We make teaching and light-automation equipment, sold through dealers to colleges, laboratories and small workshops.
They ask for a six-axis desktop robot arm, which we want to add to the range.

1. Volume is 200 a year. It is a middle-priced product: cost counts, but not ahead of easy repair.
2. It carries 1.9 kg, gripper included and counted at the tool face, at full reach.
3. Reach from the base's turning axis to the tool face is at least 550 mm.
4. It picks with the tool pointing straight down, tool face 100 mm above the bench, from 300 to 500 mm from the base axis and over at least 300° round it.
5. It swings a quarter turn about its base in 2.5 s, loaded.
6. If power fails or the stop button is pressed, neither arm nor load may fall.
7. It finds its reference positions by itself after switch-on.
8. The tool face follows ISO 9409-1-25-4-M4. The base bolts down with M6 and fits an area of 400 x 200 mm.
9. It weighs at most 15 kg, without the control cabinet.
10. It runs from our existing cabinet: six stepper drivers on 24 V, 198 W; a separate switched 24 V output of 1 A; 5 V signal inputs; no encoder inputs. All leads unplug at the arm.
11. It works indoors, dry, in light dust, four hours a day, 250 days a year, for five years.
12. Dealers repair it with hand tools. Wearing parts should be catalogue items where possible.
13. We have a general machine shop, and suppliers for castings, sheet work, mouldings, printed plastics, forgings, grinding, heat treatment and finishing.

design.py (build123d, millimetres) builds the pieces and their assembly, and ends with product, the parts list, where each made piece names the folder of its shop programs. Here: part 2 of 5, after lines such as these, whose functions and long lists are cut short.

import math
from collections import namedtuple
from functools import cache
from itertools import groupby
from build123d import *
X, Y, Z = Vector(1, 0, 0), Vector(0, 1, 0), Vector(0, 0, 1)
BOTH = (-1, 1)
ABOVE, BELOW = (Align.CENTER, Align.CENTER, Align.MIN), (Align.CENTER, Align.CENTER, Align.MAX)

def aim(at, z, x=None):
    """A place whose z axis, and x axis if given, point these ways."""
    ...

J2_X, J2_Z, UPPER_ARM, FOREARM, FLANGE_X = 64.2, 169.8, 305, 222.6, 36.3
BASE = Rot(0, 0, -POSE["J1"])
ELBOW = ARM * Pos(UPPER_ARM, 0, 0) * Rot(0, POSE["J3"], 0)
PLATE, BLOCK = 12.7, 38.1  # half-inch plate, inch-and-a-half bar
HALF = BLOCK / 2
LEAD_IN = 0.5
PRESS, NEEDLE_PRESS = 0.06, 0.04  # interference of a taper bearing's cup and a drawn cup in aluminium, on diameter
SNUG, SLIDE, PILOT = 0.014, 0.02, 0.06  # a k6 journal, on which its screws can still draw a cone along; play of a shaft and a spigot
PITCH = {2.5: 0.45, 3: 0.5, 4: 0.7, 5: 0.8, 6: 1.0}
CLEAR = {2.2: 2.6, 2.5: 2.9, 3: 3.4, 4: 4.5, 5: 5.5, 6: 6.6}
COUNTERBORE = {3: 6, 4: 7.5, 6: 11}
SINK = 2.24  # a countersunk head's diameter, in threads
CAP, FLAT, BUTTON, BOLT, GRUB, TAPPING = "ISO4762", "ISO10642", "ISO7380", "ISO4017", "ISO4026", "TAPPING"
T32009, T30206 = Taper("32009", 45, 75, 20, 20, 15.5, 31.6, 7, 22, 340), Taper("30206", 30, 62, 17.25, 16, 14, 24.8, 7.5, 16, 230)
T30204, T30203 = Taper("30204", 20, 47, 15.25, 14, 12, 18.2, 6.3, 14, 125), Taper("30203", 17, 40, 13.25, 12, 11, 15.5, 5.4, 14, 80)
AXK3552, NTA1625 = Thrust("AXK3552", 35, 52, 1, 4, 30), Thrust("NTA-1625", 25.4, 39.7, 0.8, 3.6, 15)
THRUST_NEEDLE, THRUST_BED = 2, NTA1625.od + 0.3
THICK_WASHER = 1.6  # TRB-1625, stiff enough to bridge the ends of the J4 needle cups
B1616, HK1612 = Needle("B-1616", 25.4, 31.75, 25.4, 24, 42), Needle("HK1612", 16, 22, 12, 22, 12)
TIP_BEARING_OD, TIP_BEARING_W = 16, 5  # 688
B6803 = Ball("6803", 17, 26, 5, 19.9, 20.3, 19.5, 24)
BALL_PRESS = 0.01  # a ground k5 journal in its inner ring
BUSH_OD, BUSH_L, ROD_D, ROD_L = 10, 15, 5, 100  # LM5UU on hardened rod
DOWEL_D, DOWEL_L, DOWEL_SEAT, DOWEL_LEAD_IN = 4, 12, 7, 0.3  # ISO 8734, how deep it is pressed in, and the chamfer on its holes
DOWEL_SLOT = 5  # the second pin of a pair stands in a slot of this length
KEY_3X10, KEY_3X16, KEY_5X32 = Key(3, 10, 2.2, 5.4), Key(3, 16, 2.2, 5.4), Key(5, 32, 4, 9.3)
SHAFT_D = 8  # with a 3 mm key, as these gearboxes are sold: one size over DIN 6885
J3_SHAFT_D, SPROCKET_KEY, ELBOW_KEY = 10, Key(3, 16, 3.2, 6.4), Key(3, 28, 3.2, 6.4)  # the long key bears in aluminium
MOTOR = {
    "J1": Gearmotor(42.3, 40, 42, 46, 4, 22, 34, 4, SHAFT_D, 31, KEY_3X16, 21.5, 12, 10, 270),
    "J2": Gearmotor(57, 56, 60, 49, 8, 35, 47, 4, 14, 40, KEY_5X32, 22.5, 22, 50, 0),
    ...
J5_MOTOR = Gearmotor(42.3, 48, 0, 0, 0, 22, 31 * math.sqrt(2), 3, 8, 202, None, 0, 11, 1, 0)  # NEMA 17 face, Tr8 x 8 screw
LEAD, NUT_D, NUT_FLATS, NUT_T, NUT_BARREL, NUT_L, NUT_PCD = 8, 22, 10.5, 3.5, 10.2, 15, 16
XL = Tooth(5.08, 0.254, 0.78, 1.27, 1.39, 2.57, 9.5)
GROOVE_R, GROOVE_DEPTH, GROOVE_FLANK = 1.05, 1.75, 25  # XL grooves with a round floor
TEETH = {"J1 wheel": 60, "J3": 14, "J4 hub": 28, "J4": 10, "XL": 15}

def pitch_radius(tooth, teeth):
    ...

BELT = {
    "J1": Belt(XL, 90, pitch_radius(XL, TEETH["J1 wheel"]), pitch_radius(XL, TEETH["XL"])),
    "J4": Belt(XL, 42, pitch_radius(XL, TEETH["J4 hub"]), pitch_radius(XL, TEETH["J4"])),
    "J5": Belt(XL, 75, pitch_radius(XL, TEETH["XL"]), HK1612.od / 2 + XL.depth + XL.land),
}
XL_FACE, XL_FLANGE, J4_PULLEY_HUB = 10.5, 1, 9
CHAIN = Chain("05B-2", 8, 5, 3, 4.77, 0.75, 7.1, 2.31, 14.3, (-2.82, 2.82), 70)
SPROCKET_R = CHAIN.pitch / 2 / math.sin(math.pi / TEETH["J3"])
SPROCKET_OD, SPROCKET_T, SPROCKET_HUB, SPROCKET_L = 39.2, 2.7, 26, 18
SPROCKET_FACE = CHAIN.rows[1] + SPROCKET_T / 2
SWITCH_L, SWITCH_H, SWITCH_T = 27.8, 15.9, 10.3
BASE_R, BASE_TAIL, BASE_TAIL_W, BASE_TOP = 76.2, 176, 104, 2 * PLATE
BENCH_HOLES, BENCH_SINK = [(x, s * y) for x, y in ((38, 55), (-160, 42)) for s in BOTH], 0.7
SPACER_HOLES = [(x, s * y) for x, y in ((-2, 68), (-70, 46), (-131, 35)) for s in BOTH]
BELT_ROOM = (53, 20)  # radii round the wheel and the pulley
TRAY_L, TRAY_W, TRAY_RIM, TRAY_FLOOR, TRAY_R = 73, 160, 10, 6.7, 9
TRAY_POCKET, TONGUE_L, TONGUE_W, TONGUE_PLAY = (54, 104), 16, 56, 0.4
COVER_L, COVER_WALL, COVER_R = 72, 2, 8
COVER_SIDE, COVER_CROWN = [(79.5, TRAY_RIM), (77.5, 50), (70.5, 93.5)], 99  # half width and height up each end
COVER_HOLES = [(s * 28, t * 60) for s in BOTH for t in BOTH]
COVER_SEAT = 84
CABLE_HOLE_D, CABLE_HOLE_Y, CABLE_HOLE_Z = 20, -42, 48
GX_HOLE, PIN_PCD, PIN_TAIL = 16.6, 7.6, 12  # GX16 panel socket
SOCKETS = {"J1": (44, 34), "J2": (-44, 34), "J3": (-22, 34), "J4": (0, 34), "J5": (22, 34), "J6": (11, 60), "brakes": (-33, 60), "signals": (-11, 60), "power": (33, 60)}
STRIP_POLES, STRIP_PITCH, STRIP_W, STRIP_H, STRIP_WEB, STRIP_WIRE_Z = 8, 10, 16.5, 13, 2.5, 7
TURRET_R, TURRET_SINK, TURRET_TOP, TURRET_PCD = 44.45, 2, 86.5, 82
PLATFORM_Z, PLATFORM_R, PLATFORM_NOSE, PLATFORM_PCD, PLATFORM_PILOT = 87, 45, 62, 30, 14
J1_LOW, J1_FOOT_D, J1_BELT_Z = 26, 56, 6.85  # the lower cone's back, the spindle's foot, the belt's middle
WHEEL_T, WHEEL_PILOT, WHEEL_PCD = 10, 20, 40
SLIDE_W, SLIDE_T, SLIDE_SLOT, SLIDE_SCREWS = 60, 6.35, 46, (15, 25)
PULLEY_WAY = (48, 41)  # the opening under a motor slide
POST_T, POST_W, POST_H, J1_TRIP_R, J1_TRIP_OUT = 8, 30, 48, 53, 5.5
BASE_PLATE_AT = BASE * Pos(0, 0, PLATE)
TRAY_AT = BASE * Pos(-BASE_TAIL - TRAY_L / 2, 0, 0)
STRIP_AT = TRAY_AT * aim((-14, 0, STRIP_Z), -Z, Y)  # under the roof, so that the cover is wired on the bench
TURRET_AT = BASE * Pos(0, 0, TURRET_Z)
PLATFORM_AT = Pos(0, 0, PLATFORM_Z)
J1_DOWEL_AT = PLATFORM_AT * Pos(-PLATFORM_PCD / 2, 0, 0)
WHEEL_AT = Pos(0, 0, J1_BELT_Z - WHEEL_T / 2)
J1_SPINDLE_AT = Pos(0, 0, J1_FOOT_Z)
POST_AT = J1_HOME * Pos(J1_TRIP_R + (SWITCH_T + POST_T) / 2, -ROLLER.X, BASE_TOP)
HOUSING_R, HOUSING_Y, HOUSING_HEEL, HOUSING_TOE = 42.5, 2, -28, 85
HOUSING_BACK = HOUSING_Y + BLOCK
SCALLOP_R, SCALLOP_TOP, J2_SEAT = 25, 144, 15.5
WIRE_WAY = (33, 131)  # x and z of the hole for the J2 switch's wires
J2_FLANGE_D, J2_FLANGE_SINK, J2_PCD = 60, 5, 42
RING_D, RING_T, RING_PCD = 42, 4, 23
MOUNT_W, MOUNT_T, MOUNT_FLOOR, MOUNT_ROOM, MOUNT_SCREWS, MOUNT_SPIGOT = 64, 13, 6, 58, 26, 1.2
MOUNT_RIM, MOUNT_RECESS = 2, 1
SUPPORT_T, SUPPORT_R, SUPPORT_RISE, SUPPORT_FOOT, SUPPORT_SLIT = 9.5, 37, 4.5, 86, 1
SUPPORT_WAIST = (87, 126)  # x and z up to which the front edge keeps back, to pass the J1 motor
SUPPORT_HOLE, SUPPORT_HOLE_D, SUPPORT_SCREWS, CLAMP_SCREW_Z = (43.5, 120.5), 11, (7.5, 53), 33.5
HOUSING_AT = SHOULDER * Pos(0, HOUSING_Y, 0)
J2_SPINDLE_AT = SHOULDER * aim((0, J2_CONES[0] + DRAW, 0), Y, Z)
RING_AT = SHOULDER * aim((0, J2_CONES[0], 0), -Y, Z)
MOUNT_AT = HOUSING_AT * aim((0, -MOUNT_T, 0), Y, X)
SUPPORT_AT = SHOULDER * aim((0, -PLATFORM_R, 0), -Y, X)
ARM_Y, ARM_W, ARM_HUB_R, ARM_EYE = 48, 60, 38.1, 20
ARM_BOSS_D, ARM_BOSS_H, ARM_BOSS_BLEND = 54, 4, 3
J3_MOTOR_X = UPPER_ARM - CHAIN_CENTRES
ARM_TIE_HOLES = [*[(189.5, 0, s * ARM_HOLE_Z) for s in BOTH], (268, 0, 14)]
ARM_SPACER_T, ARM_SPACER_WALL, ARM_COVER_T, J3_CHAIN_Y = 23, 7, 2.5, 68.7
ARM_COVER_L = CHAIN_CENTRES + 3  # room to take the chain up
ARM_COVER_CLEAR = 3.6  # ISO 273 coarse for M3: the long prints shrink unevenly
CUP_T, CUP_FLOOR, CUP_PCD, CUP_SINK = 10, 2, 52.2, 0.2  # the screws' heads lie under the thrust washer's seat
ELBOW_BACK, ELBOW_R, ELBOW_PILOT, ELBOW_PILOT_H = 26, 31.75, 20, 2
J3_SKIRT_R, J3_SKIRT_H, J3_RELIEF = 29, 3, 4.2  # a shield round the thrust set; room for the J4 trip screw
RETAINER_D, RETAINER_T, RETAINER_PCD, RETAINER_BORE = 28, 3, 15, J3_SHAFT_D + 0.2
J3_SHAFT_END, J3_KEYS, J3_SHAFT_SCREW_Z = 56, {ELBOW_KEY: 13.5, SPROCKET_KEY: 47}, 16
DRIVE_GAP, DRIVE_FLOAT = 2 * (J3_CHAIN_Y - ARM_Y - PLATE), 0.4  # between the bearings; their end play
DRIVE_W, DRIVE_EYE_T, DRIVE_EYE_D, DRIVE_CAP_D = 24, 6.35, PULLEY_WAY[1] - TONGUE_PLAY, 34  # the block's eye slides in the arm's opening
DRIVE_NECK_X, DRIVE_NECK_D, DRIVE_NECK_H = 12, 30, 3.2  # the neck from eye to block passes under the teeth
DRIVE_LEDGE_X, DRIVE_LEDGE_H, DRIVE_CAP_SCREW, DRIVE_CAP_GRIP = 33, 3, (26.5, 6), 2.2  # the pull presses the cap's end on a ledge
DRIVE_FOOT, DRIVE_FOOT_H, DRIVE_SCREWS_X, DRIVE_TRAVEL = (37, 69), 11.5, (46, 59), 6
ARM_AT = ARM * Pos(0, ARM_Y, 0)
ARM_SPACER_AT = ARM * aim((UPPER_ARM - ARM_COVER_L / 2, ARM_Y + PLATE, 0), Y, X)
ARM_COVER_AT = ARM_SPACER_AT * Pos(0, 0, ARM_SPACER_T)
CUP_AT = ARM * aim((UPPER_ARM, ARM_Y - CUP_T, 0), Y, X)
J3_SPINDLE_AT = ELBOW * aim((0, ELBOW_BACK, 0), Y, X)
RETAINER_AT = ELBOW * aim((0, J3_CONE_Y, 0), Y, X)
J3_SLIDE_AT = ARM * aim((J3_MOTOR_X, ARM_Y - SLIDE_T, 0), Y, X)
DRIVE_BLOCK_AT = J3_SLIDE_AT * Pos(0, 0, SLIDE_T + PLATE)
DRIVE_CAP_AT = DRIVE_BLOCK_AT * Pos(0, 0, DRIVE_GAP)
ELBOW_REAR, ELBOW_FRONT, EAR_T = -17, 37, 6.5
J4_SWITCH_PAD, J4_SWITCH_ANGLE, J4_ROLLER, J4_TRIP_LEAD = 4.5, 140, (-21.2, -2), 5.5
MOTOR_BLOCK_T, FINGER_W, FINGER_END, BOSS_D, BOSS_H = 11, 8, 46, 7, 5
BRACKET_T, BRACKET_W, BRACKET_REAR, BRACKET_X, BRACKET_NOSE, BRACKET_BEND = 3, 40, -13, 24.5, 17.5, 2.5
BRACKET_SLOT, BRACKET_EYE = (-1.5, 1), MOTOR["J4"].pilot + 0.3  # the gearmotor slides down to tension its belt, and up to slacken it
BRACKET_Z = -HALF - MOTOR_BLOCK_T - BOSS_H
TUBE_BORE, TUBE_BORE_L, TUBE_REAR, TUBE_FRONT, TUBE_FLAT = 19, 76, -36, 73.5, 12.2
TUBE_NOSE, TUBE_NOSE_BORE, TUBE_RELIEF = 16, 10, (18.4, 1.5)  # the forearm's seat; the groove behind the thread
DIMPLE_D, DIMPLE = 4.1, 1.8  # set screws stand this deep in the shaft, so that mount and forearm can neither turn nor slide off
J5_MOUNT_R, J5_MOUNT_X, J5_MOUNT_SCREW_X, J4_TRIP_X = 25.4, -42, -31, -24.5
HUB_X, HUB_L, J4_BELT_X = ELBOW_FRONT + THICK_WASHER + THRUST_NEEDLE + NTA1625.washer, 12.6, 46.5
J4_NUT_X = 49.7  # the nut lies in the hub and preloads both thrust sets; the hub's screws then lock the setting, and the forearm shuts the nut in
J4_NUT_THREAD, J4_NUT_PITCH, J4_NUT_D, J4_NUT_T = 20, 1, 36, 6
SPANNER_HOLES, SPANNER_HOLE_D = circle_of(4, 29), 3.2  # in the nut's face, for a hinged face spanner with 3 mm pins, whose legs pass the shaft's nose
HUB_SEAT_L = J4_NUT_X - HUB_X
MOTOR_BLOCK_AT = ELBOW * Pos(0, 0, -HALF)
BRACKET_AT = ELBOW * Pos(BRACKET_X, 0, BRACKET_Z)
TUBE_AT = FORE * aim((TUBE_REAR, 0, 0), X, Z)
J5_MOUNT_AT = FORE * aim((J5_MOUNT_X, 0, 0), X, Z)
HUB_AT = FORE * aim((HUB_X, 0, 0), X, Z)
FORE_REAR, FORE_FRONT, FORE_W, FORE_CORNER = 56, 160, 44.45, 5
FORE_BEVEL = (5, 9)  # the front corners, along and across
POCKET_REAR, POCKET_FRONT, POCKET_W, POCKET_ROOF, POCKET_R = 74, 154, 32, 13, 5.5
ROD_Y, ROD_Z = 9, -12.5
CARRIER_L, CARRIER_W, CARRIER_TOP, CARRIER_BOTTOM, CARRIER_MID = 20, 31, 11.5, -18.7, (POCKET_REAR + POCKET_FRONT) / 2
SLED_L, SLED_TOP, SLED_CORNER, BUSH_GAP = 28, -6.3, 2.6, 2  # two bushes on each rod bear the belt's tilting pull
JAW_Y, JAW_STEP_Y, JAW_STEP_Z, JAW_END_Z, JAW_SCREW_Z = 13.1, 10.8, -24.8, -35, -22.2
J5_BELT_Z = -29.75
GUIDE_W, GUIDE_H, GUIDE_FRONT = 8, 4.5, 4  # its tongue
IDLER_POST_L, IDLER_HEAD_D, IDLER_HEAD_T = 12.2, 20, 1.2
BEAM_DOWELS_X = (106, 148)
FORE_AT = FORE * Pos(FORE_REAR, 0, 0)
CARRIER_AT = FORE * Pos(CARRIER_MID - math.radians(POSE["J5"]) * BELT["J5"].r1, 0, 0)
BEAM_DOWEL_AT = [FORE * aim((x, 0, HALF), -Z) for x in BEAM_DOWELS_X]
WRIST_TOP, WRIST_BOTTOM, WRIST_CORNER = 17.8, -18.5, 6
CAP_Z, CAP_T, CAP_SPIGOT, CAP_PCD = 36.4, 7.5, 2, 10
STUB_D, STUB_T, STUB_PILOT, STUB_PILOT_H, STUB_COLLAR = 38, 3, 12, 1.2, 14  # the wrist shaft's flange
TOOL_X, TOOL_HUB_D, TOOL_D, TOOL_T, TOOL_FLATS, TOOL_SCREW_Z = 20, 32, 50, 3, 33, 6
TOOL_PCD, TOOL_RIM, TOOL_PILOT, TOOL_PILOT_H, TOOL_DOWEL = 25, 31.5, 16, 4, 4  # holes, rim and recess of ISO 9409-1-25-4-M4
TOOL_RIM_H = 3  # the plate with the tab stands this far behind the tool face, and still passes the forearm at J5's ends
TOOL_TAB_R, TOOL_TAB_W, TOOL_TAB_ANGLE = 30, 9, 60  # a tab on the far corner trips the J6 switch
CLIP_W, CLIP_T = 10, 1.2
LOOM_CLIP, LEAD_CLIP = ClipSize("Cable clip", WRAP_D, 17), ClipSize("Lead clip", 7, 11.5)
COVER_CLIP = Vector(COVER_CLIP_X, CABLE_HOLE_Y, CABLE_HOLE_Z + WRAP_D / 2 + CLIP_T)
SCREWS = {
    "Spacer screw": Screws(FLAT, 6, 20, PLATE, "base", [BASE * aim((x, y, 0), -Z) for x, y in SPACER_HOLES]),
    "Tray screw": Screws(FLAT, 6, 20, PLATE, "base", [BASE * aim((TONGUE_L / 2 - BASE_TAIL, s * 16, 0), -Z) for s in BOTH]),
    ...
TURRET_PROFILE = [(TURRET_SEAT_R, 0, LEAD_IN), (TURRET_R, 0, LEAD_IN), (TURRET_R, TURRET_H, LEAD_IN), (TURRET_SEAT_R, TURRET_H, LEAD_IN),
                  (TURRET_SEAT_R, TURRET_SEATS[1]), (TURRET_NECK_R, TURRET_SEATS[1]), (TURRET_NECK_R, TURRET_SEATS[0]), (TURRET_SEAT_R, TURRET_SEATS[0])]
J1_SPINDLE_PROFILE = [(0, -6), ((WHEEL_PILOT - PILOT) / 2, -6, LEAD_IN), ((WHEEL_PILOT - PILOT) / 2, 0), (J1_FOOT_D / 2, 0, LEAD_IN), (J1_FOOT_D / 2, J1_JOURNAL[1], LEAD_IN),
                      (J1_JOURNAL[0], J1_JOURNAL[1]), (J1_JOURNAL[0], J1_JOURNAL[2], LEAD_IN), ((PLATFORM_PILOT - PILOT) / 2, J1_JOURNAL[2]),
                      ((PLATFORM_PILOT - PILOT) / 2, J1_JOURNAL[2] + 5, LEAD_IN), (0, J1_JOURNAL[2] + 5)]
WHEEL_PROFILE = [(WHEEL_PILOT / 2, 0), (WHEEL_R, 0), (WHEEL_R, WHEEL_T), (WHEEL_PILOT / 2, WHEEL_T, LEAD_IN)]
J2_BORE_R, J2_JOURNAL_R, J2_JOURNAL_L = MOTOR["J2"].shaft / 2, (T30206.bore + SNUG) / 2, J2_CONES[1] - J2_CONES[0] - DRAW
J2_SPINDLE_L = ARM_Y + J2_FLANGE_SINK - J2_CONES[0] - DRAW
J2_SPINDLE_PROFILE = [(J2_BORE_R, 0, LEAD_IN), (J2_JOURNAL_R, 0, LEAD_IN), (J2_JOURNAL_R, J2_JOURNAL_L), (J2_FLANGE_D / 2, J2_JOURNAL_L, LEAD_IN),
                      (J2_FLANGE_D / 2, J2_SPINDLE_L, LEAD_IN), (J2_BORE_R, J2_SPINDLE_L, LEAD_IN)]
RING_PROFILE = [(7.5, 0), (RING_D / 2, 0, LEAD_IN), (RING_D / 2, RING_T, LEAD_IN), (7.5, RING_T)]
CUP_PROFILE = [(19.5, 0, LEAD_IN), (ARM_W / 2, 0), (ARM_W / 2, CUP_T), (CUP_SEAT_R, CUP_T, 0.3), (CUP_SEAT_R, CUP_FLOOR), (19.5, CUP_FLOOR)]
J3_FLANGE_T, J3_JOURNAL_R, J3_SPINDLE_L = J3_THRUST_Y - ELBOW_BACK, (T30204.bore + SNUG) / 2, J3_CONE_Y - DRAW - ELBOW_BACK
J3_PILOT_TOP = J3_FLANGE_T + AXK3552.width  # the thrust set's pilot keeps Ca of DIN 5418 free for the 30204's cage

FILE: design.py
J3_SPINDLE_PROFILE = [(J3_SHAFT_D / 2, -ELBOW_PILOT_H), ((ELBOW_PILOT - PILOT) / 2, -ELBOW_PILOT_H, LEAD_IN), ((ELBOW_PILOT - PILOT) / 2, 0), (ELBOW_R, 0, LEAD_IN),
                      (ELBOW_R, J3_FLANGE_T + J3_SKIRT_H, LEAD_IN), (AXK3552.bore / 2 - 0.05, J3_FLANGE_T + J3_SKIRT_H), (AXK3552.bore / 2 - 0.05, J3_PILOT_TOP, 0.3),
                      (J3_JOURNAL_R, J3_PILOT_TOP), (J3_JOURNAL_R, J3_SPINDLE_L, 0.3), (J3_SHAFT_D / 2, J3_SPINDLE_L)]

RETAINER_PROFILE = [(RETAINER_BORE / 2, 0), (RETAINER_D / 2, 0, 0.3), (RETAINER_D / 2, RETAINER_T, LEAD_IN), (RETAINER_BORE / 2, RETAINER_T)]

SHAFT_R, J3_SHAFT_R = (SHAFT_D - SLIDE) / 2, (J3_SHAFT_D - SLIDE) / 2
J3_SHAFT_PROFILE = [(0, -ELBOW_PILOT_H), (J3_SHAFT_R, -ELBOW_PILOT_H, LEAD_IN), (J3_SHAFT_R, J3_SHAFT_END, LEAD_IN), (0, J3_SHAFT_END)]

RIM_R, RIM_ROOT_R, RIM_TIP_T = SPROCKET_OD / 2, (SPROCKET_OD - CHAIN.pitch) / 2, SPROCKET_T - 0.2 * CHAIN.pitch
TOOTH_ROWS = [[(RIM_ROOT_R, z - SPROCKET_T / 2), (RIM_R, z - RIM_TIP_T / 2), (RIM_R, z + RIM_TIP_T / 2), (RIM_ROOT_R, z + SPROCKET_T / 2)] for z in CHAIN.rows]
SPROCKET_RIM = [*TOOTH_ROWS[0], *[(SPROCKET_HUB / 2, s * (SPROCKET_FACE - SPROCKET_T)) for s in BOTH], *TOOTH_ROWS[1]]

DRIVE_JOURNAL_R, DRIVE_JOURNAL = (B6803.bore + BALL_PRESS) / 2, (DRIVE_GAP / 2, DRIVE_GAP / 2 + B6803.width)
DRIVE_HUB = [(B6803.shoulder / 2, SPROCKET_FACE, -0.5), (B6803.shoulder / 2, DRIVE_JOURNAL[0], 0), (DRIVE_JOURNAL_R, DRIVE_JOURNAL[0], 0),
             (DRIVE_JOURNAL_R, DRIVE_JOURNAL[1], 0.3), (J3_SHAFT_D / 2, DRIVE_JOURNAL[1], LEAD_IN)]
DRIVE_SPROCKET_PROFILE = [*[(r, -z, corner) for r, z, corner in DRIVE_HUB[::-1]], *SPROCKET_RIM, *DRIVE_HUB]

TUBE_R, TUBE_NOSE_R, TUBE_L = (B1616.bore - SLIDE) / 2, (TUBE_NOSE - SLIDE) / 2, TUBE_FRONT - TUBE_REAR
TUBE_THREAD = (J4_NUT_X - 0.5 - TUBE_REAR, FORE_REAR - TUBE_REAR)
TUBE_FLATS = (HUB_X + 1.5 - TUBE_REAR, TUBE_THREAD[1])
TUBE_BORE_POINT = TUBE_BORE_L + (TUBE_BORE - TUBE_NOSE_BORE) / 2 * math.tan(math.radians(20))
TUBE_PROFILE = [(TUBE_BORE / 2, 0), (TUBE_R, 0, LEAD_IN), (TUBE_R, TUBE_THREAD[0], LEAD_IN), (J4_NUT_THREAD / 2, TUBE_THREAD[0]), (J4_NUT_THREAD / 2, TUBE_THREAD[1], LEAD_IN),
                (TUBE_NOSE_R, TUBE_THREAD[1]), (TUBE_NOSE_R, TUBE_L, LEAD_IN), (TUBE_NOSE_BORE / 2, TUBE_L), (TUBE_NOSE_BORE / 2, TUBE_BORE_POINT), (TUBE_BORE / 2, TUBE_BORE_L)]

J5_MOUNT_L, TUBE_SEAT_R = ELBOW_REAR - THICK_WASHER - THRUST_NEEDLE - J5_MOUNT_X, B1616.bore / 2
J5_MOUNT_BED = J5_MOUNT_L - NTA1625.washer
J5_MOUNT_PROFILE = [((J5_MOTOR.pilot + PILOT) / 2, 0, LEAD_IN), (J5_MOUNT_R, 0, LEAD_IN), (J5_MOUNT_R, J5_MOUNT_L), (THRUST_BED / 2, J5_MOUNT_L), (THRUST_BED / 2, J5_MOUNT_BED),
                    (TUBE_SEAT_R, J5_MOUNT_BED, LEAD_IN), (TUBE_SEAT_R, TUBE_REAR - J5_MOUNT_X), ((J5_MOTOR.pilot + PILOT) / 2, TUBE_REAR - J5_MOUNT_X)]

HUB_R, HUB_ROOM_R = BELT["J4"].r1 - XL.land, J4_NUT_D / 2 + 0.5
HUB_PROFILE = [(TUBE_SEAT_R, 0, LEAD_IN), (HUB_R, 0), (HUB_R, HUB_L), (HUB_ROOM_R, HUB_L, 0.3), (HUB_ROOM_R, HUB_SEAT_L), (TUBE_SEAT_R, HUB_SEAT_L, 0.3)]

J4_NUT_PROFILE = [(J4_NUT_THREAD / 2, 0), (J4_NUT_D / 2, 0, LEAD_IN), (J4_NUT_D / 2, J4_NUT_T, LEAD_IN), (J4_NUT_THREAD / 2, J4_NUT_T)]

IDLER_POST_R = (HK1612.bore - SLIDE) / 2
IDLER_POST_PROFILE = [(0, 0), (IDLER_POST_R, 0, LEAD_IN), (IDLER_POST_R, IDLER_POST_L, -0.6), (IDLER_HEAD_D / 2, IDLER_POST_L),
                      (IDLER_HEAD_D / 2, IDLER_POST_L + IDLER_HEAD_T, 0.3), (0, IDLER_POST_L + IDLER_HEAD_T)]

J5_JOURNAL_R = (T30203.bore + SNUG) / 2
CAP_PROFILE = [(0, -CAP_SPIGOT), ((T30203.bore - PILOT) / 2, -CAP_SPIGOT, LEAD_IN), ((T30203.bore - PILOT) / 2, 0), (FORE_W / 2, 0, 0.3), (FORE_W / 2, CAP_T, -1.2), (0, CAP_T)]

STUB_L = WRIST_BOTTOM - J5_BELT_Z + XL_FACE / 2 + XL_FLANGE
STUB_SHOULDER = STUB_L - XL_FACE - 2 * XL_FLANGE
STUB_PROFILE = [(0, 0.2 - STUB_PILOT_H), ((STUB_PILOT - PILOT) / 2, 0.2 - STUB_PILOT_H, 0.3), ((STUB_PILOT - PILOT) / 2, 0), (STUB_D / 2, 0, 0.3), (STUB_D / 2, STUB_T, 0.3),
                (STUB_COLLAR / 2, STUB_T), (STUB_COLLAR / 2, STUB_SHOULDER, 0.3), (SHAFT_R, STUB_SHOULDER), (SHAFT_R, STUB_L, 0.3), (0, STUB_L)]

TOOL_L = FLANGE_X - TOOL_X
TOOL_PLATE = TOOL_L - TOOL_RIM_H
TOOL_PROFILE = [(MOTOR["J6"].shaft / 2, 0), (TOOL_HUB_D / 2, 0, LEAD_IN), (TOOL_HUB_D / 2, TOOL_PLATE - TOOL_T, -2), (TOOL_TAB_R, TOOL_PLATE - TOOL_T, 0.3), (TOOL_TAB_R, TOOL_PLATE, 0.3),
                (TOOL_RIM / 2, TOOL_PLATE), (TOOL_RIM / 2, TOOL_L, 0.3), (TOOL_PILOT / 2, TOOL_L, LEAD_IN), (TOOL_PILOT / 2, TOOL_L - TOOL_PILOT_H), (MOTOR["J6"].shaft / 2, TOOL_L - TOOL_PILOT_H)]

# ---------------------------------------------------------------- features


def outline(profile):
    """A turned profile with its corners broken, as (radius, z, arc): arc is the signed radius of the stretch that ends there."""
    points = []
    for before, corner, after in zip(profile[-1:] + profile, profile, profile[1:] + profile):
        here, size = Vector(*corner[:2]), corner[2] if len(corner) > 2 else 0
        back, on = (Vector(*before[:2]) - here).normalized(), (Vector(*after[:2]) - here).normalized()
        start, end = here + back * abs(size), here + on * abs(size)
        points.append((start.X, start.Y, 0))
        if size:
            points.append((end.X, end.Y, math.copysign(size, back.cross(on).Z) if size < 0 else 0))
    return points


def turn(profile):
    points = outline(profile)
    with BuildSketch(Plane.XZ, mode=Mode.PRIVATE) as section:
        with BuildLine():
            for a, b in zip(points[-1:] + points, points):
                RadiusArc(a[:2], b[:2], b[2]) if b[2] else Line(a[:2], b[:2])
        make_face()
    revolve(section.sketch.face(), Axis.Z)


def bar(d, z0, z1, mode=Mode.ADD):
    with Locations((0, 0, (z0 + z1) / 2)):
        Cylinder(d / 2, abs(z1 - z0), mode=mode)


def block(x0, x1, y0, y1, z0, z1, mode=Mode.ADD):
    with Locations(((x0 + x1) / 2, (y0 + y1) / 2, (z0 + z1) / 2)):
        Box(abs(x1 - x0), abs(y1 - y0), abs(z1 - z0), mode=mode)


def bore(places, d, depth, lead_in=LEAD_IN):
    """Holes down from these places, with a chamfer at the mouth."""
    with Locations(*places):
        Cylinder(d / 2, depth, align=BELOW, mode=Mode.SUBTRACT)
        if lead_in:
            Cone(d / 2, d / 2 + lead_in, lead_in, align=BELOW, mode=Mode.SUBTRACT)


def seats(name, at):
    """A set of screws' seats, as seen from the piece that stands at `at`."""
    return [at.inverse() * place for place in SCREWS[name].places]


def clearance_holes(name, at, counterbore=0):
    screw = SCREWS[name]
    bore(seats(name, at), CLEAR[screw.d], screw.grip, (SINK * screw.d - CLEAR[screw.d]) / 2 if screw.standard == FLAT else 0)
    if counterbore:
        with Locations(*seats(name, at)):
            Cylinder(COUNTERBORE[screw.d] / 2, counterbore, align=ABOVE, mode=Mode.SUBTRACT)


def blind_threads(places, d, depth):
    bore(places, d, depth, 0)
    bore(places, d - PITCH[d], depth + 2 * PITCH[d], 0)


def tapped_holes(name, at, through=0):
    """Blind, with two pitches to spare under the screw, or through a wall of that thickness."""
    screw = SCREWS[name]
    places = [seat * Pos(0, 0, -screw.grip) for seat in seats(name, at)]
    if through:
        bore(places, screw.d, through, 0)
    else:
        blind_threads(places, screw.d, screw.length - screw.grip + 2 * PITCH[screw.d])


def dowel_seats(places, at, d=DOWEL_D):
    """Reamed under size, for pins that are pressed in."""
    bore([at.inverse() * place for place in places], d - SLIDE, DOWEL_SEAT + 1, DOWEL_LEAD_IN)


def dowel_holes(places, at, depth):
    """Reamed to size, in the piece that slips over the pins."""
    bore([at.inverse() * place * aim((0, 0, 0), -Z) for place in places], DOWEL_D, depth, DOWEL_LEAD_IN)


def key_seat(key, z):
    """Where a key lies on a shaft along z, with its back toward x."""
    return aim((key.floor, 0, z), X, Z)


def shaft_keyway(key, z):
    with BuildSketch(key_seat(key, z), mode=Mode.PRIVATE) as slot:
        SlotOverall(key.length, key.w)
    extrude(slot.sketch, amount=key.w, mode=Mode.SUBTRACT)


def hub_keyway(key, z0, z1):
    block(0, key.hub, -key.w / 2, key.w / 2, z0, z1, Mode.SUBTRACT)


def tangent(point, centre, radius, side):
    """Where a line from the point touches the circle, anticlockwise (1) or clockwise (-1) of the point."""
    reach = Vector(point) - Vector(centre)
    angle = math.atan2(reach.Y, reach.X) + side * math.acos(radius / reach.length)
    return centre[0] + radius * math.cos(angle), centre[1] + radius * math.sin(angle)


def xl_grooves(teeth, z0, z1):
    radius, flank = pitch_radius(XL, teeth) - XL.land, math.radians(GROOVE_FLANK)
    x, y = GROOVE_R * (1 - math.sin(flank)) - GROOVE_DEPTH, GROOVE_R * math.cos(flank)
    mouth = y + (0.5 - x) * math.tan(flank)
    with BuildSketch(mode=Mode.PRIVATE) as groove:
        with BuildLine():
            Polyline((x, -y), (0.5, -mouth), (0.5, mouth), (x, y))
            ThreePointArc((x, y), (-GROOVE_DEPTH, 0), (x, -y))
        make_face()
    with BuildSketch(Plane.XY.offset(z0), mode=Mode.PRIVATE) as grooves:
        with PolarLocations(radius, teeth):
            add(groove.sketch)
    extrude(grooves.sketch, amount=z1 - z0, dir=Z, mode=Mode.SUBTRACT)


def sprocket_gaps():
    """Tooth gaps to ISO 606 through both rows, with a roller's seat toward x."""
    teeth = TEETH["J3"]
    seat, flank, spread = 0.505 * CHAIN.roller, 0.12 * CHAIN.roller * (teeth + 2), 70 - 45 / teeth
    with BuildSketch(mode=Mode.PRIVATE) as gap:
        with BuildLine():
            floor = CenterArc((SPROCKET_R, 0), seat, 180 + spread, -2 * spread)
            rise = JernArc(floor @ 1, floor % 1, flank, 30)
            mirror(rise, Plane.XZ)
            Polyline(rise @ 1, (SPROCKET_OD, 0), ((rise @ 1).X, -(rise @ 1).Y))
        make_face()
    with BuildSketch(mode=Mode.PRIVATE) as gaps:
        with PolarLocations(0, teeth):
            add(gap.sketch)
    extrude(gaps.sketch, amount=SPROCKET_L, both=True, mode=Mode.SUBTRACT)

# ---------------------------------------------------------------- base and J1


def base_outline():
    corner = (-BASE_TAIL, BASE_TAIL_W / 2)
    x, y = tangent(corner, (0, 0), BASE_R, -1)
    with BuildSketch(mode=Mode.PRIVATE) as plan:
        with BuildLine():
            Polyline((x, y), corner, (corner[0], -corner[1]), (x, -y))
            ThreePointArc((x, -y), (BASE_R, 0), (x, y))
        make_face()
        fillet(plan.vertices().group_by(Axis.X)[0], 3)
    return plan.sketch


def make_base_spacer():
    """The base's lower layer: a frame round the J1 belt."""
    wheel, pulley = BELT_ROOM
    motor_x = -BELT["J1"].centres
    lean = math.asin((wheel - pulley) / -motor_x)
    a, b = [(x - r * math.sin(lean), r * math.cos(lean)) for x, r in ((0, wheel), (motor_x, pulley))]
    with BuildPart() as spacer:
        with BuildSketch() as plan:
            add(base_outline())
            with Locations((-BASE_TAIL, 0)):
                Rectangle(2 * TONGUE_L, TONGUE_W, mode=Mode.SUBTRACT)
            fillet([v for v in plan.vertices() if abs(v.Y) < TONGUE_W / 2 + 1], 4.5)
            with BuildLine():
                Line(a, b)
                ThreePointArc(b, (motor_x - pulley, 0), (b[0], -b[1]))
                Line((b[0], -b[1]), (a[0], -a[1]))
                ThreePointArc((a[0], -a[1]), (wheel, 0), a)
            make_face(mode=Mode.SUBTRACT)
        extrude(amount=PLATE)
        bore([Pos(x, y, PLATE) for x, y in BENCH_HOLES], CLEAR[6], PLATE, 0)
        clearance_holes("Spacer screw", BASE)
    return spacer.part


def make_base_plate():
    with BuildPart() as plate:
        with BuildSketch():
            add(base_outline())
            Circle(J1_FOOT_D / 2 + 2, mode=Mode.SUBTRACT)
            with Locations((-BELT["J1"].centres, 0)):
                SlotOverall(*PULLEY_WAY, mode=Mode.SUBTRACT)
        extrude(amount=PLATE)
        bore([Pos(0, 0, PLATE)], 2 * TURRET_R + 0.1, TURRET_SINK, 0.3)
        bore([Pos(x, y, PLATE) for x, y in BENCH_HOLES], CLEAR[6], PLATE, BENCH_SINK)
        bore([Pos(x, y, PLATE) for x, y in SPACER_HOLES], 6, PLATE, BENCH_SINK)
        for name in ("Turret screw", "Post screw"):
            clearance_holes(name, BASE_PLATE_AT)
        for name in ("Spacer screw", "Tray screw", "J1 slide screw", "Plate clip screw"):
            tapped_holes(name, BASE_PLATE_AT, through=PLATE)
    return plate.part


def make_cover_tray():
    """Carries the base cover on a raised pad; its tongue lies in the base spacer."""
    inset = 2 * COVER_WALL + 2.6
    with BuildPart() as tray:
        with BuildSketch() as plan:
            RectangleRounded(TRAY_L, TRAY_W, TRAY_R)
            with Locations((TRAY_L / 2, 0)):
                RectangleRounded(2 * TONGUE_L - TONGUE_PLAY, TONGUE_W - TONGUE_PLAY, 5)
            fillet([v for v in plan.vertices() if abs(v.X - TRAY_L / 2) < 0.01 and abs(v.Y) < TONGUE_W / 2], 4.2)
        extrude(amount=PLATE)
        with BuildSketch(Plane.XY.offset(TRAY_RIM)):  # the rim runs out over the fillets at the tongue's root
            Rectangle(TRAY_L + TONGUE_L, TRAY_W)
            with Locations(((TRAY_L + TONGUE_L) / 2, 0)):
                Rectangle(TONGUE_L, TONGUE_W - TONGUE_PLAY, mode=Mode.SUBTRACT)
            RectangleRounded(TRAY_L - inset, TRAY_W - inset, TRAY_R - COVER_WALL, mode=Mode.SUBTRACT)
        extrude(amount=PLATE, mode=Mode.SUBTRACT)
        with BuildSketch(Plane.XY.offset(TRAY_FLOOR)):
            RectangleRounded(*TRAY_POCKET, 7)
        extrude(amount=PLATE, mode=Mode.SUBTRACT)
        clearance_holes("Tray screw", TRAY_AT)
        tapped_holes("Base cover screw", TRAY_AT, through=PLATE)
    return tray.part


def cover_body(wall):
    """The base cover's outside, or with a wall the room in it: bowed ends, a crowned roof, round edges."""
    (y0, z0), (y1, z1), (y2, z2) = COVER_SIDE
    with BuildPart(mode=Mode.PRIVATE) as body:
        with BuildSketch(Plane.YZ):
            with BuildLine():
                for s in BOTH:
                    ThreePointArc((s * (y0 - wall), z0), (s * (y1 - wall), z1), (s * (y2 - 0.8 * wall), z2 - wall))
                ThreePointArc((0.8 * wall - y2, z2 - wall), (0, COVER_CROWN - wall), (y2 - 0.8 * wall, z2 - wall))
                Line((wall - y0, z0), (y0 - wall, z0))
            make_face()
        extrude(amount=COVER_L / 2 - wall, both=True)
        fillet([e for e in body.edges() if e.center().Z > z0 + 1], COVER_R - wall)
    return body.part


def make_base_cover():
    with BuildPart() as cover:
        add(cover_body(0))
        add(cover_body(COVER_WALL), mode=Mode.SUBTRACT)
        with BuildPart():  # screw columns and the bosses for clip and terminal strip, webbed to the walls
            for x, y in COVER_HOLES:
                block(x, 2 * x, y - COVER_WALL / 2, y + COVER_WALL / 2, PLATE, COVER_CROWN)
            with Locations(*COVER_HOLES):
                bar(8, PLATE, COVER_CROWN)
                bar(13.5, COVER_SEAT - 4, COVER_CROWN)
            with Locations(COVER_CLIP + LOOM_CLIP.reach * Y):
                bar(9, 0, COVER_CROWN)
                block(0, COVER_L, -COVER_WALL / 2, COVER_WALL / 2, 0, COVER_CROWN)
                block(-COVER_WALL / 2, COVER_WALL / 2, -LOOM_CLIP.reach - CLIP_W / 2, 0, 0, COVER_CROWN)
                bar(2.8, 0, 9, Mode.SUBTRACT)
            with Locations(TRAY_AT.inverse() * STRIP_AT):
                Box((STRIP_POLES - 1) * STRIP_PITCH, COVER_WALL, COVER_CROWN, align=BELOW)
            with Locations(*seats("Strip screw", TRAY_AT)):
                bar(6, -STRIP_WEB, -COVER_CROWN)
                bar(1.7, -STRIP_WEB, -STRIP_WEB - 8, Mode.SUBTRACT)
            add(cover_body(COVER_WALL / 2), mode=Mode.INTERSECT)
        clearance_holes("Base cover screw", TRAY_AT, counterbore=15)
        with Locations(aim((COVER_L / 2, CABLE_HOLE_Y, CABLE_HOLE_Z), -X)):  # a round-edged collar serves as the grommet
            bar(CABLE_HOLE_D + 2 * COVER_WALL, 0, 2 * COVER_WALL)
            bar(CABLE_HOLE_D, 0, 2 * COVER_WALL, Mode.SUBTRACT)
        fillet([e for e in cover.edges().filter_by(GeomType.CIRCLE) if abs(2 * e.radius - CABLE_HOLE_D) < 0.01], 1.5)
        bore([aim((-COVER_L / 2, y, z), -X) for y, z in SOCKETS.values()], GX_HOLE, COVER_WALL, 0)
    return cover.part


def make_switch_post():
    with BuildPart() as post:
        Box(POST_T, POST_W, POST_H, align=ABOVE)
        tapped_holes("Post screw", POST_AT)
        tapped_holes("J1 switch screw", POST_AT, through=POST_T)
    return post.part


def make_turret_housing():
    with BuildPart() as turret:
        turn(TURRET_PROFILE)
        tapped_holes("Turret screw", TURRET_AT)
    return turret.part


def make_j1_spindle():
    with BuildPart() as spindle:
        turn(J1_SPINDLE_PROFILE)
        tapped_holes("Wheel screw", J1_SPINDLE_AT)
        tapped_holes("Platform screw", J1_SPINDLE_AT)
        dowel_seats([J1_DOWEL_AT], J1_SPINDLE_AT)
    return spindle.part


def make_j1_wheel():
    with BuildPart() as wheel:
        turn(WHEEL_PROFILE)
        xl_grooves(TEETH["J1 wheel"], 0, WHEEL_T)
        clearance_holes("Wheel screw", WHEEL_AT)
    return wheel.part


def make_motor_slide():
    """Carries the J1 or the J3 gearmotor. Jack screws in line with its slots draw it back, to tension belt or chain."""
    with BuildPart() as slide:
        with BuildSketch():
            RectangleRounded(SLIDE_W, SLIDE_W, 2)
            with GridLocations(0, 2 * SLIDE_SCREWS[1], 1, 2):
                SlotOverall(SLIDE_SLOT, CLEAR[4], mode=Mode.SUBTRACT)
        extrude(amount=SLIDE_T)
        bore([aim((0, 0, 0), -Z)], MOTOR["J3"].pilot + PILOT, SLIDE_T)
        clearance_holes("J3 gearbox screw", J3_SLIDE_AT)
        tapped_holes("Jack screw", J3_SLIDE_AT, through=(SLIDE_W - SLIDE_SLOT) / 2 + 1)
    return slide.part


# ---------------------------------------------------------------- shoulder and J2


def make_platform():
    """Screwed hard on the spindle's end face; it reaches the upper cone only through the shims."""
    corner = (PLATFORM_NOSE, HOUSING_BACK)
    touch = tangent(corner, (0, 0), PLATFORM_R, 1)
    with BuildPart() as platform:
        with BuildSketch():
            with BuildLine():
                Polyline((0, -PLATFORM_R), (PLATFORM_NOSE, -PLATFORM_R), corner, touch)
                ThreePointArc(touch, (-PLATFORM_R, 0), (0, -PLATFORM_R))
            make_face()
        extrude(amount=PLATE)
        bore([aim((0, 0, 0), -Z)], PLATFORM_PILOT, 6)
        dowel_holes([J1_DOWEL_AT], PLATFORM_AT, DOWEL_L - DOWEL_SEAT + 1)
        for name in ("Platform screw", "Foot screw"):
            clearance_holes(name, PLATFORM_AT)
        for name in ("Toe screw", "Support screw", "Platform clip screw"):
            tapped_holes(name, PLATFORM_AT)
        tapped_holes("J1 trip screw", PLATFORM_AT, through=PLATE)
    return platform.part


def make_j2_housing():
    """Stands on the platform and hooks its toe over the platform's nose."""
    sole, low = PLATFORM_Z + PLATE - J2_Z, PLATFORM_Z - J2_Z
    heel, toe, step = (HOUSING_HEEL - J2_X, sole + 1), (HOUSING_TOE - J2_X, sole + 1), PLATFORM_NOSE - J2_X
    back, front = tangent(heel, (0, 0), HOUSING_R, -1), tangent(toe, (0, 0), HOUSING_R, 1)
    with BuildPart() as housing:
        with BuildSketch(Plane.XZ) as side:
            with BuildLine():
                Polyline(back, heel, (heel[0], sole), (step, sole), (step, low), (toe[0], low), toe, front)
                ThreePointArc(front, (0, HOUSING_R), back)
            make_face()
            fillet(side.vertices().sort_by_distance((*toe, 0))[0], 12)
            Circle(T30206.od / 2 - 3.5, mode=Mode.SUBTRACT)
            with Locations((step, sole)):  # relief for the platform's edge
                Circle(2, mode=Mode.SUBTRACT)
        extrude(amount=BLOCK, dir=Y)
        bore([aim((0, 0, 0), -Y), aim((0, BLOCK, 0), Y)], T30206.od - PRESS, J2_SEAT)
        bore([HOUSING_AT.inverse() * aim((0, 0, PLATFORM_Z), -Z)], 2 * SCALLOP_R, SCALLOP_TOP - PLATFORM_Z, 0)
        with Locations(seats("Platform screw", HOUSING_AT)[0]):  # lets the key reach the screw under the overhang
            Cylinder(4.5, 80, align=ABOVE, mode=Mode.SUBTRACT)
        bore([aim((WIRE_WAY[0] - J2_X, 0, WIRE_WAY[1] - J2_Z), -Y)], 9.5, BLOCK)
        bore([aim(HOUSING_R * side + HALF * Y, side) for side in (Z, X)], CLEAR[5], HOUSING_R / 2, 0)  # the spindle's set screws go in here
        clearance_holes("Toe screw", HOUSING_AT, counterbore=10)
        clearance_holes("J2 mount screw", HOUSING_AT, counterbore=10)
        tapped_holes("Foot screw", HOUSING_AT)
        tapped_holes("J2 switch screw", HOUSING_AT)
        tapped_holes("Housing clip screw", HOUSING_AT)
    return housing.part


def make_j2_spindle():
    with BuildPart() as spindle:
        turn(J2_SPINDLE_PROFILE)
        hub_keyway(KEY_5X32, 0, J2_SPINDLE_L)
        tapped_holes("J2 key screw", J2_SPINDLE_AT, through=6)
        tapped_holes("J2 shaft screw", J2_SPINDLE_AT, through=9)
        tapped_holes("Ring screw", J2_SPINDLE_AT)
        tapped_holes("Arm screw", J2_SPINDLE_AT, through=J2_SPINDLE_L - J2_JOURNAL_L)
    return spindle.part


def make_tension_ring():
    with BuildPart() as ring:
        turn(RING_PROFILE)
        hub_keyway(KEY_5X32, 0, RING_T)
        clearance_holes("Ring screw", RING_AT)
    return ring.part


def make_j2_motor_mount():
    """Ties the gearbox to the housing; its spigot centres it in the bearing seat."""
    with BuildPart() as mount:
        with BuildSketch() as plan:
            Rectangle(MOUNT_W, MOUNT_W)
            chamfer(plan.vertices(), 3)
        extrude(amount=MOUNT_T)
        with BuildSketch() as corners:  # three-cornered recesses round the screws
            Rectangle(MOUNT_W - 2 * MOUNT_RIM, MOUNT_W - 2 * MOUNT_RIM)
            Circle(MOTOR["J2"].box_d / 2 + 1, mode=Mode.SUBTRACT)
            fillet(corners.vertices(), 1.6)
        extrude(amount=MOUNT_RECESS, dir=Z, mode=Mode.SUBTRACT)
        bar(T30206.od - PRESS - PILOT, MOUNT_T, MOUNT_T + MOUNT_SPIGOT)
        bar(MOUNT_ROOM, MOUNT_FLOOR, MOUNT_T + MOUNT_SPIGOT, Mode.SUBTRACT)
        bore([aim((0, 0, 0), -Z)], MOTOR["J2"].pilot + PILOT, MOUNT_FLOOR)
        clearance_holes("J2 gearbox screw", MOUNT_AT)
        tapped_holes("J2 mount screw", MOUNT_AT, through=MOUNT_T)
    return mount.part


def make_j2_motor_support():
    """A slit collar round the gearbox's barrel, screwed to the platform's side."""
    crown, low = (0, SUPPORT_RISE), SUPPORT_FOOT - J2_Z
    knee, toe = (-J2_X, PLATFORM_Z + PLATE - J2_Z), (HOUSING_TOE - 1 - J2_X, low)
    waist = (SUPPORT_WAIST[0] - J2_X, SUPPORT_WAIST[1] - J2_Z)
    back, front = tangent(knee, crown, SUPPORT_R, -1), tangent(waist, crown, SUPPORT_R, 1)
    with BuildPart() as support:
        with BuildSketch() as side:
            with BuildLine():
                Polyline(back, knee, (knee[0], low), toe, waist, front)
                ThreePointArc(front, (0, SUPPORT_RISE + SUPPORT_R), back)
            make_face()
            fillet(side.vertices().sort_by_distance((*waist, 0))[0], 20)
        extrude(amount=SUPPORT_T)
        bore([Pos(0, 0, SUPPORT_T)], MOTOR["J2"].box_d, SUPPORT_T)
        bore([Pos(SUPPORT_HOLE[0] - J2_X, SUPPORT_HOLE[1] - J2_Z, SUPPORT_T)], SUPPORT_HOLE_D - 2, SUPPORT_T, 1)
        block(-SUPPORT_SLIT / 2, SUPPORT_SLIT / 2, 0, SUPPORT_RISE + SUPPORT_R + 1, 0, SUPPORT_T, Mode.SUBTRACT)
        clearance_holes("Support screw", SUPPORT_AT)
        clearance_holes("Support clamp screw", SUPPORT_AT, counterbore=20)
        tapped_holes("Support clamp screw", SUPPORT_AT)
        tapped_holes("Support clip screw", SUPPORT_AT, through=SUPPORT_T)
    return support.part


# ---------------------------------------------------------------- upper arm and J3


def make_upper_arm():
    with BuildPart() as arm:
        with BuildSketch(Plane.XZ) as plan:
            with Locations((UPPER_ARM / 2, 0)):
                SlotCenterToCenter(UPPER_ARM, ARM_W)
            Circle(ARM_HUB_R)
            fillet([v for v in plan.vertices() if 0 < v.X < ARM_HUB_R], 10)
            with Locations((J3_MOTOR_X, 0)):
                SlotOverall(*PULLEY_WAY, mode=Mode.SUBTRACT)
        extrude(amount=PLATE, dir=Y)
        with Locations(aim((0, PLATE, 0), Y)):
            bar(ARM_BOSS_D, 0, ARM_BOSS_H)
        fillet(arm.edges().filter_by(GeomType.CIRCLE).filter_by(lambda e: abs(2 * e.radius - ARM_BOSS_D) < 0.01).sort_by(Axis.Y)[0], ARM_BOSS_BLEND)
        bore([aim((0, PLATE + ARM_BOSS_H, 0), Y)], ARM_EYE, PLATE + ARM_BOSS_H, 0)
        bore([aim((0, 0, 0), -Y)], J2_FLANGE_D + PILOT, J2_FLANGE_SINK)
        bore([aim((UPPER_ARM, 0, 0), -Y)], T30204.od + PILOT, PLATE, 0.3)  # the bearing's outer ring pilots the cup here
        bore([aim(hole, -Y) for hole in ARM_TIE_HOLES], CLEAR[3], PLATE, 0)
        clearance_holes("Arm screw", ARM_AT)
        tapped_holes("Arm clip screw", ARM_AT)
        for name in ("J2 trip screw", "J3 slide screw", "Cup screw", "Arm cover screw", "J3 switch screw"):
            tapped_holes(name, ARM_AT, through=PLATE)
        tapped_holes("J3 block screw", ARM_AT)  # blind, under the cover
    return arm.part


def make_arm_spacer():
    with BuildPart() as spacer:
        with BuildSketch():
            SlotCenterToCenter(ARM_COVER_L, ARM_W)
            SlotCenterToCenter(ARM_COVER_L, ARM_W - 2 * ARM_SPACER_WALL, mode=Mode.SUBTRACT)
        extrude(amount=ARM_SPACER_T)
        bore(seats("Arm cover screw", ARM_SPACER_AT), ARM_COVER_CLEAR, ARM_COVER_T + ARM_SPACER_T, 0)
    return spacer.part


def make_arm_cover():
    with BuildPart() as cover:
        with BuildSketch():
            SlotCenterToCenter(ARM_COVER_L, ARM_W)
        extrude(amount=ARM_COVER_T)
        chamfer(cover.edges().group_by(Axis.Z)[-1], LEAD_IN)
        bore(seats("Arm cover screw", ARM_COVER_AT), ARM_COVER_CLEAR, ARM_COVER_T, 0)
    return cover.part


def make_j3_bearing_cup():
    with BuildPart() as cup:
        turn(CUP_PROFILE)
        bore([seat * Pos(0, 0, CUP_SINK) for seat in seats("Cup screw", CUP_AT)], CLEAR[3], CUP_T, (SINK * 3 - CLEAR[3]) / 2 + CUP_SINK)
    return cup.part


def make_j3_spindle():
    with BuildPart() as spindle:
        turn(J3_SPINDLE_PROFILE)
        with BuildSketch(Plane.XY.offset(J3_FLANGE_T)):  # the thrust set's bed
            Circle(J3_SKIRT_R)
            Circle(AXK3552.bore / 2 - 0.05, mode=Mode.SUBTRACT)
        extrude(amount=J3_SKIRT_H, mode=Mode.SUBTRACT)
        block(-2 * ELBOW_R, ELBOW_REAR, -ELBOW_R, ELBOW_R, 0, J3_RELIEF, Mode.SUBTRACT)
        hub_keyway(ELBOW_KEY, -ELBOW_PILOT_H, J3_SPINDLE_L)
        tapped_holes("Retainer screw", J3_SPINDLE_AT)
        tapped_holes("J3 shaft screw", J3_SPINDLE_AT, through=8)
        for name in ("Ear flat screw", "Ear cap screw"):
            tapped_holes(name, J3_SPINDLE_AT, through=J3_FLANGE_T)
    return spindle.part


def make_j3_retainer():
    with BuildPart() as retainer:
        turn(RETAINER_PROFILE)
        clearance_holes("Retainer screw", RETAINER_AT)
    return retainer.part


def make_j3_shaft():
    with BuildPart() as shaft:
        turn(J3_SHAFT_PROFILE)
        for key, z in J3_KEYS.items():
            shaft_keyway(key, z)
    return shaft.part


def make_j3_drive_sprocket():
    """Has a journal on each side of its teeth. Its bearings locate it, and the gearbox's keyed shaft is free to slide in it."""
    with BuildPart() as sprocket:
        turn(DRIVE_SPROCKET_PROFILE)
        sprocket_gaps()
        hub_keyway(SPROCKET_KEY, -DRIVE_JOURNAL[1], DRIVE_JOURNAL[1])
    return sprocket.part


def drive_bearing_seat(mouth):
    """A sliding fit, with a lip behind the outer ring."""
    bore([mouth], B6803.od, B6803.width + DRIVE_FLOAT / 2, 0.3)
    bore([mouth], B6803.lip, DRIVE_EYE_T, 0)


def make_j3_drive_block():
    """Lies on the arm between the chain's runs, and follows the motor slide along its slot when the chain is tensioned."""
    (heel, toe), top = DRIVE_FOOT, DRIVE_GAP + DRIVE_LEDGE_H
    with BuildPart() as drive_block:
        with BuildSketch(Plane.XZ):
            Polygon((DRIVE_NECK_X, 0), (toe, 0), (toe, DRIVE_FOOT_H), (heel, DRIVE_FOOT_H), (heel, top), (DRIVE_LEDGE_X, top),
                    (DRIVE_LEDGE_X, DRIVE_GAP), (DRIVE_NECK_X, DRIVE_GAP), align=None)
        extrude(amount=DRIVE_W / 2, both=True)
        bar(DRIVE_NECK_D, 0, DRIVE_NECK_H, Mode.SUBTRACT)
        bar(DRIVE_EYE_D, DRIVE_NECK_H, DRIVE_GAP, Mode.SUBTRACT)  # room for the teeth
        bar(DRIVE_EYE_D, -DRIVE_EYE_T, 0)
        chamfer(drive_block.edges().group_by(Axis.Z)[0], LEAD_IN)
        drive_bearing_seat(Location())
        with BuildSketch():
            with Locations((sum(DRIVE_SCREWS_X) / 2, 0)):
                SlotCenterToCenter(DRIVE_SCREWS_X[1] - DRIVE_SCREWS_X[0] + DRIVE_TRAVEL, CLEAR[5])
        extrude(amount=DRIVE_FOOT_H, mode=Mode.SUBTRACT)
        tapped_holes("J3 cap screw", DRIVE_BLOCK_AT)
    return drive_block.part


def make_j3_drive_cap():
    """Holds the drive sprocket's outer bearing."""
    with BuildPart() as cap:
        with BuildSketch() as plan:
            Circle(DRIVE_CAP_D / 2)
            Rectangle(DRIVE_LEDGE_X, DRIVE_W, align=(Align.MIN, Align.CENTER))
            fillet([v for v in plan.vertices() if 0 < v.X < DRIVE_CAP_D / 2], 8)
        extrude(amount=DRIVE_EYE_T)
        drive_bearing_seat(aim((0, 0, 0), -Z))
        clearance_holes("J3 cap screw", DRIVE_CAP_AT, counterbore=DRIVE_EYE_T)
    return cap.part


# ---------------------------------------------------------------- elbow and J4


def make_j4_housing():
    with BuildPart() as housing:
        block(ELBOW_REAR, ELBOW_FRONT, -HALF, ELBOW_BACK - EAR_T, -HALF, HALF)
        with BuildSketch(Plane.XZ.offset(-ELBOW_BACK)) as ears:
            Circle(ELBOW_R)
            Rectangle(2 * ELBOW_FRONT, BLOCK)
            fillet([v for v in ears.vertices() if 0 < v.X < ELBOW_R], 4.2)
            with Locations((ELBOW_REAR, 0)):
                Rectangle(ELBOW_FRONT, 2 * ELBOW_R, align=(Align.MAX, Align.CENTER), mode=Mode.SUBTRACT)
        extrude(amount=EAR_T, dir=-Y)
        with Locations(*seats("J4 switch screw", ELBOW)):
            bar(BOSS_D - 1, -SWITCH_T, -SWITCH_T - J4_SWITCH_PAD)
        bore([aim((ELBOW_REAR, 0, 0), -X), aim((ELBOW_FRONT, 0, 0), X)], B1616.od - NEEDLE_PRESS, (ELBOW_FRONT - ELBOW_REAR) / 2)
        bore([aim((0, ELBOW_BACK, 0), Y)], ELBOW_PILOT, ELBOW_PILOT_H + 0.5)
        clearance_holes("Ear flat screw", ELBOW)
        clearance_holes("Ear cap screw", ELBOW, counterbore=EAR_T)
        tapped_holes("Motor block screw", ELBOW)
        tapped_holes("J4 switch screw", ELBOW)
    return housing.part


def make_j4_motor_block():
    """Hangs under the elbow. Wires pass between its bosses, and its finger trips the J3 switch."""
    rear, root, front = ELBOW_REAR + 0.5, ELBOW_FRONT - FINGER_W, ELBOW_FRONT - 0.5  # clear of the thrust washers' rims
    with BuildPart() as motor_block:
        with BuildSketch() as plan:
            Polygon((rear, -HALF), (front, -HALF), (front, FINGER_END), (root, FINGER_END), (root, HALF), (rear, HALF), align=None)
            fillet(plan.vertices().sort_by_distance((root, HALF, 0))[0], 2.2)
        extrude(amount=-MOTOR_BLOCK_T)
        with Locations(*seats("Bracket screw", MOTOR_BLOCK_AT)):
            bar(BOSS_D, -BRACKET_T, -BRACKET_T - BOSS_H)
        clearance_holes("Motor block screw", MOTOR_BLOCK_AT, counterbore=MOTOR_BLOCK_T)
        tapped_holes("Bracket screw", MOTOR_BLOCK_AT)
        tapped_holes("Elbow clip screw", MOTOR_BLOCK_AT)
    return motor_block.part


def make_j4_bracket():
    rear, axis_z = BRACKET_REAR - BRACKET_X, -BELT["J4"].centres - BRACKET_Z
    low, (down, up) = axis_z - BRACKET_NOSE, BRACKET_SLOT
    with BuildPart() as bracket:
        with BuildSketch(Plane.XZ) as section:
            Polygon((rear, 0), (rear, -BRACKET_T), (0, -BRACKET_T), (0, low), (BRACKET_T, low), (BRACKET_T, 0), align=None)
            fillet(section.vertices().sort_by_distance((0, -BRACKET_T, 0))[0], BRACKET_BEND)
            fillet(section.vertices().sort_by_distance((BRACKET_T, 0, 0))[0], BRACKET_BEND + BRACKET_T)
        extrude(amount=BRACKET_W / 2, both=True)
        with BuildSketch(Plane.YZ):
            with Locations((0, axis_z + (down + up) / 2)):
                SlotCenterToCenter(up - down, BRACKET_EYE, rotation=90)
            with Locations(*[(p.position.Y, p.position.Z + (down + up) / 2) for p in seats("J4 gearbox screw", BRACKET_AT)]):
                SlotCenterToCenter(up - down, CLEAR[3], rotation=90)
        extrude(amount=BRACKET_T, mode=Mode.SUBTRACT)
        clearance_holes("Bracket screw", BRACKET_AT)
    return bracket.part

def make_j4_shaft():
    """Hollow, for the J5 screw. From the rear: the mount's seat, the needles' raceway, the hub's flats, the nut's thread, the forearm's seat."""
    with BuildPart() as shaft:
        turn(TUBE_PROFILE)
        with BuildSketch(Plane.XY.offset(TUBE_THREAD[0])):
            Circle(TUBE_R)
            Circle(TUBE_RELIEF[0] / 2, mode=Mode.SUBTRACT)
        extrude(amount=TUBE_RELIEF[1], mode=Mode.SUBTRACT)
        with Locations(Rot(0, 0, 0), Rot(0, 0, 90)):
            block(TUBE_FLAT, TUBE_R + 1, -TUBE_R, TUBE_R, *TUBE_FLATS, Mode.SUBTRACT)
        for name in ("J5 mount screw", "Forearm screw"):
            bore(seats(name, TUBE_AT), DIMPLE_D, SCREWS[name].length, 0)
    return shaft.part


def make_j4_hub():
    with BuildPart() as hub:
        turn(HUB_PROFILE)
        xl_grooves(TEETH["J4 hub"], 0, HUB_L)
        tapped_holes("Hub screw", HUB_AT, through=12)
    return hub.part


def make_j4_shaft_nut():
    """A ring nut that is turned by its face, which stands clear of the hub."""
    with BuildPart() as nut:
        turn(J4_NUT_PROFILE)
        bore([p * Pos(0, 0, J4_NUT_T) for p in SPANNER_HOLES], SPANNER_HOLE_D, J4_NUT_T, 0)
    return nut.part


def make_j5_motor_mount():
    with BuildPart() as mount:
        turn(J5_MOUNT_PROFILE)
        clearance_holes("J5 motor screw", J5_MOUNT_AT, counterbore=J5_MOUNT_L)
        tapped_holes("J5 mount screw", J5_MOUNT_AT, through=15)
        tapped_holes("J4 trip screw", J5_MOUNT_AT)
    return mount.part


# ---------------------------------------------------------------- forearm and J5


def make_forearm_housing():
    length, rear, front = FORE_FRONT - FORE_REAR, POCKET_REAR - FORE_REAR, POCKET_FRONT - FORE_REAR
    side, flank, nose = FORE_W / 2, length - FORE_BEVEL[0], FORE_W / 2 - FORE_BEVEL[1]
    with BuildPart() as housing:
        with BuildSketch() as plan:
            Polygon((0, -side), (flank, -side), (length, -nose), (length, nose), (flank, side), (0, side), align=None)
            fillet(plan.vertices().group_by(Axis.X)[0], FORE_CORNER)
        extrude(amount=HALF, both=True)
        for corner, top in ((POCKET_R, POCKET_ROOF), (SLED_CORNER, SLED_TOP + 0.5)):  # the carrier's room, with tighter corners for its sled
            with BuildSketch(Plane.XY.offset(-HALF)):
                with Locations(((rear + front) / 2, 0)):
                    RectangleRounded(front - rear, POCKET_W, corner)
            extrude(amount=HALF + top, mode=Mode.SUBTRACT)
        block(0, rear, -GUIDE_W / 2, GUIDE_W / 2, -HALF, GUIDE_H + 0.2 - HALF, Mode.SUBTRACT)  # the idler block's groove
        bore([aim((0, 0, 0), -X)], TUBE_NOSE, rear)
        bore([aim((length, 0, 0), X)], TIP_BEARING_OD, TIP_BEARING_W, 0.3)
        bore([aim((length, 0, 0), X)], TIP_BEARING_OD - 2, length - front, 0)
        bore([aim((length, s * ROD_Y, ROD_Z), X) for s in BOTH], ROD_D, length, 0.3)
        dowel_holes(BEAM_DOWEL_AT[:1], FORE_AT, HALF - POCKET_ROOF)
        with BuildSketch(Plane.XY.offset(HALF)):  # the rear dowel locates the wrist support; the front one only keeps it in line
            with Locations((BEAM_DOWELS_X[1] - FORE_REAR, 0)):
                SlotOverall(DOWEL_SLOT, DOWEL_D)
        extrude(amount=POCKET_ROOF - HALF, mode=Mode.SUBTRACT)
        chamfer(housing.edges(Select.LAST).group_by(Axis.Z)[-1], DOWEL_LEAD_IN)
        tapped_holes("Forearm screw", FORE_AT, through=13)
        tapped_holes("Rod screw", FORE_AT, through=6.5)
        tapped_holes("Tip bearing screw", FORE_AT, through=12)
        tapped_holes("Wrist support screw", FORE_AT, through=HALF - POCKET_ROOF)
        tapped_holes("Forearm clip screw", FORE_AT, through=(FORE_W - POCKET_W) / 2)
        tapped_holes("Idler lock screw", FORE_AT)
        tapped_holes("Forearm cover screw", FORE_AT)
    return housing.part


def make_belt_carrier():
    with BuildPart() as carrier:
        with BuildSketch(Plane.YZ):
            Polygon((-CARRIER_W / 2, CARRIER_TOP), (-CARRIER_W / 2, CARRIER_BOTTOM), (JAW_STEP_Y, CARRIER_BOTTOM), (JAW_STEP_Y, JAW_STEP_Z), (JAW_Y, JAW_STEP_Z),
                    (JAW_Y, JAW_END_Z), (CARRIER_W / 2, JAW_END_Z), (CARRIER_W / 2, CARRIER_TOP), align=None)
        extrude(amount=CARRIER_L / 2, both=True)
        block(-SLED_L / 2, SLED_L / 2, -CARRIER_W / 2, CARRIER_W / 2, CARRIER_BOTTOM, SLED_TOP)
        bore([aim((-CARRIER_L / 2, 0, 0), -X)], NUT_BARREL + 0.3, CARRIER_L, 0.3)
        bore([aim((t * SLED_L / 2, s * ROD_Y, ROD_Z), t * X) for s in BOTH for t in BOTH], BUSH_OD - SLIDE, SLED_L / 2, 0.3)
        tapped_holes("Nut screw", CARRIER_AT)
        clearance_holes("Belt clamp screw", CARRIER_AT)
    return carrier.part
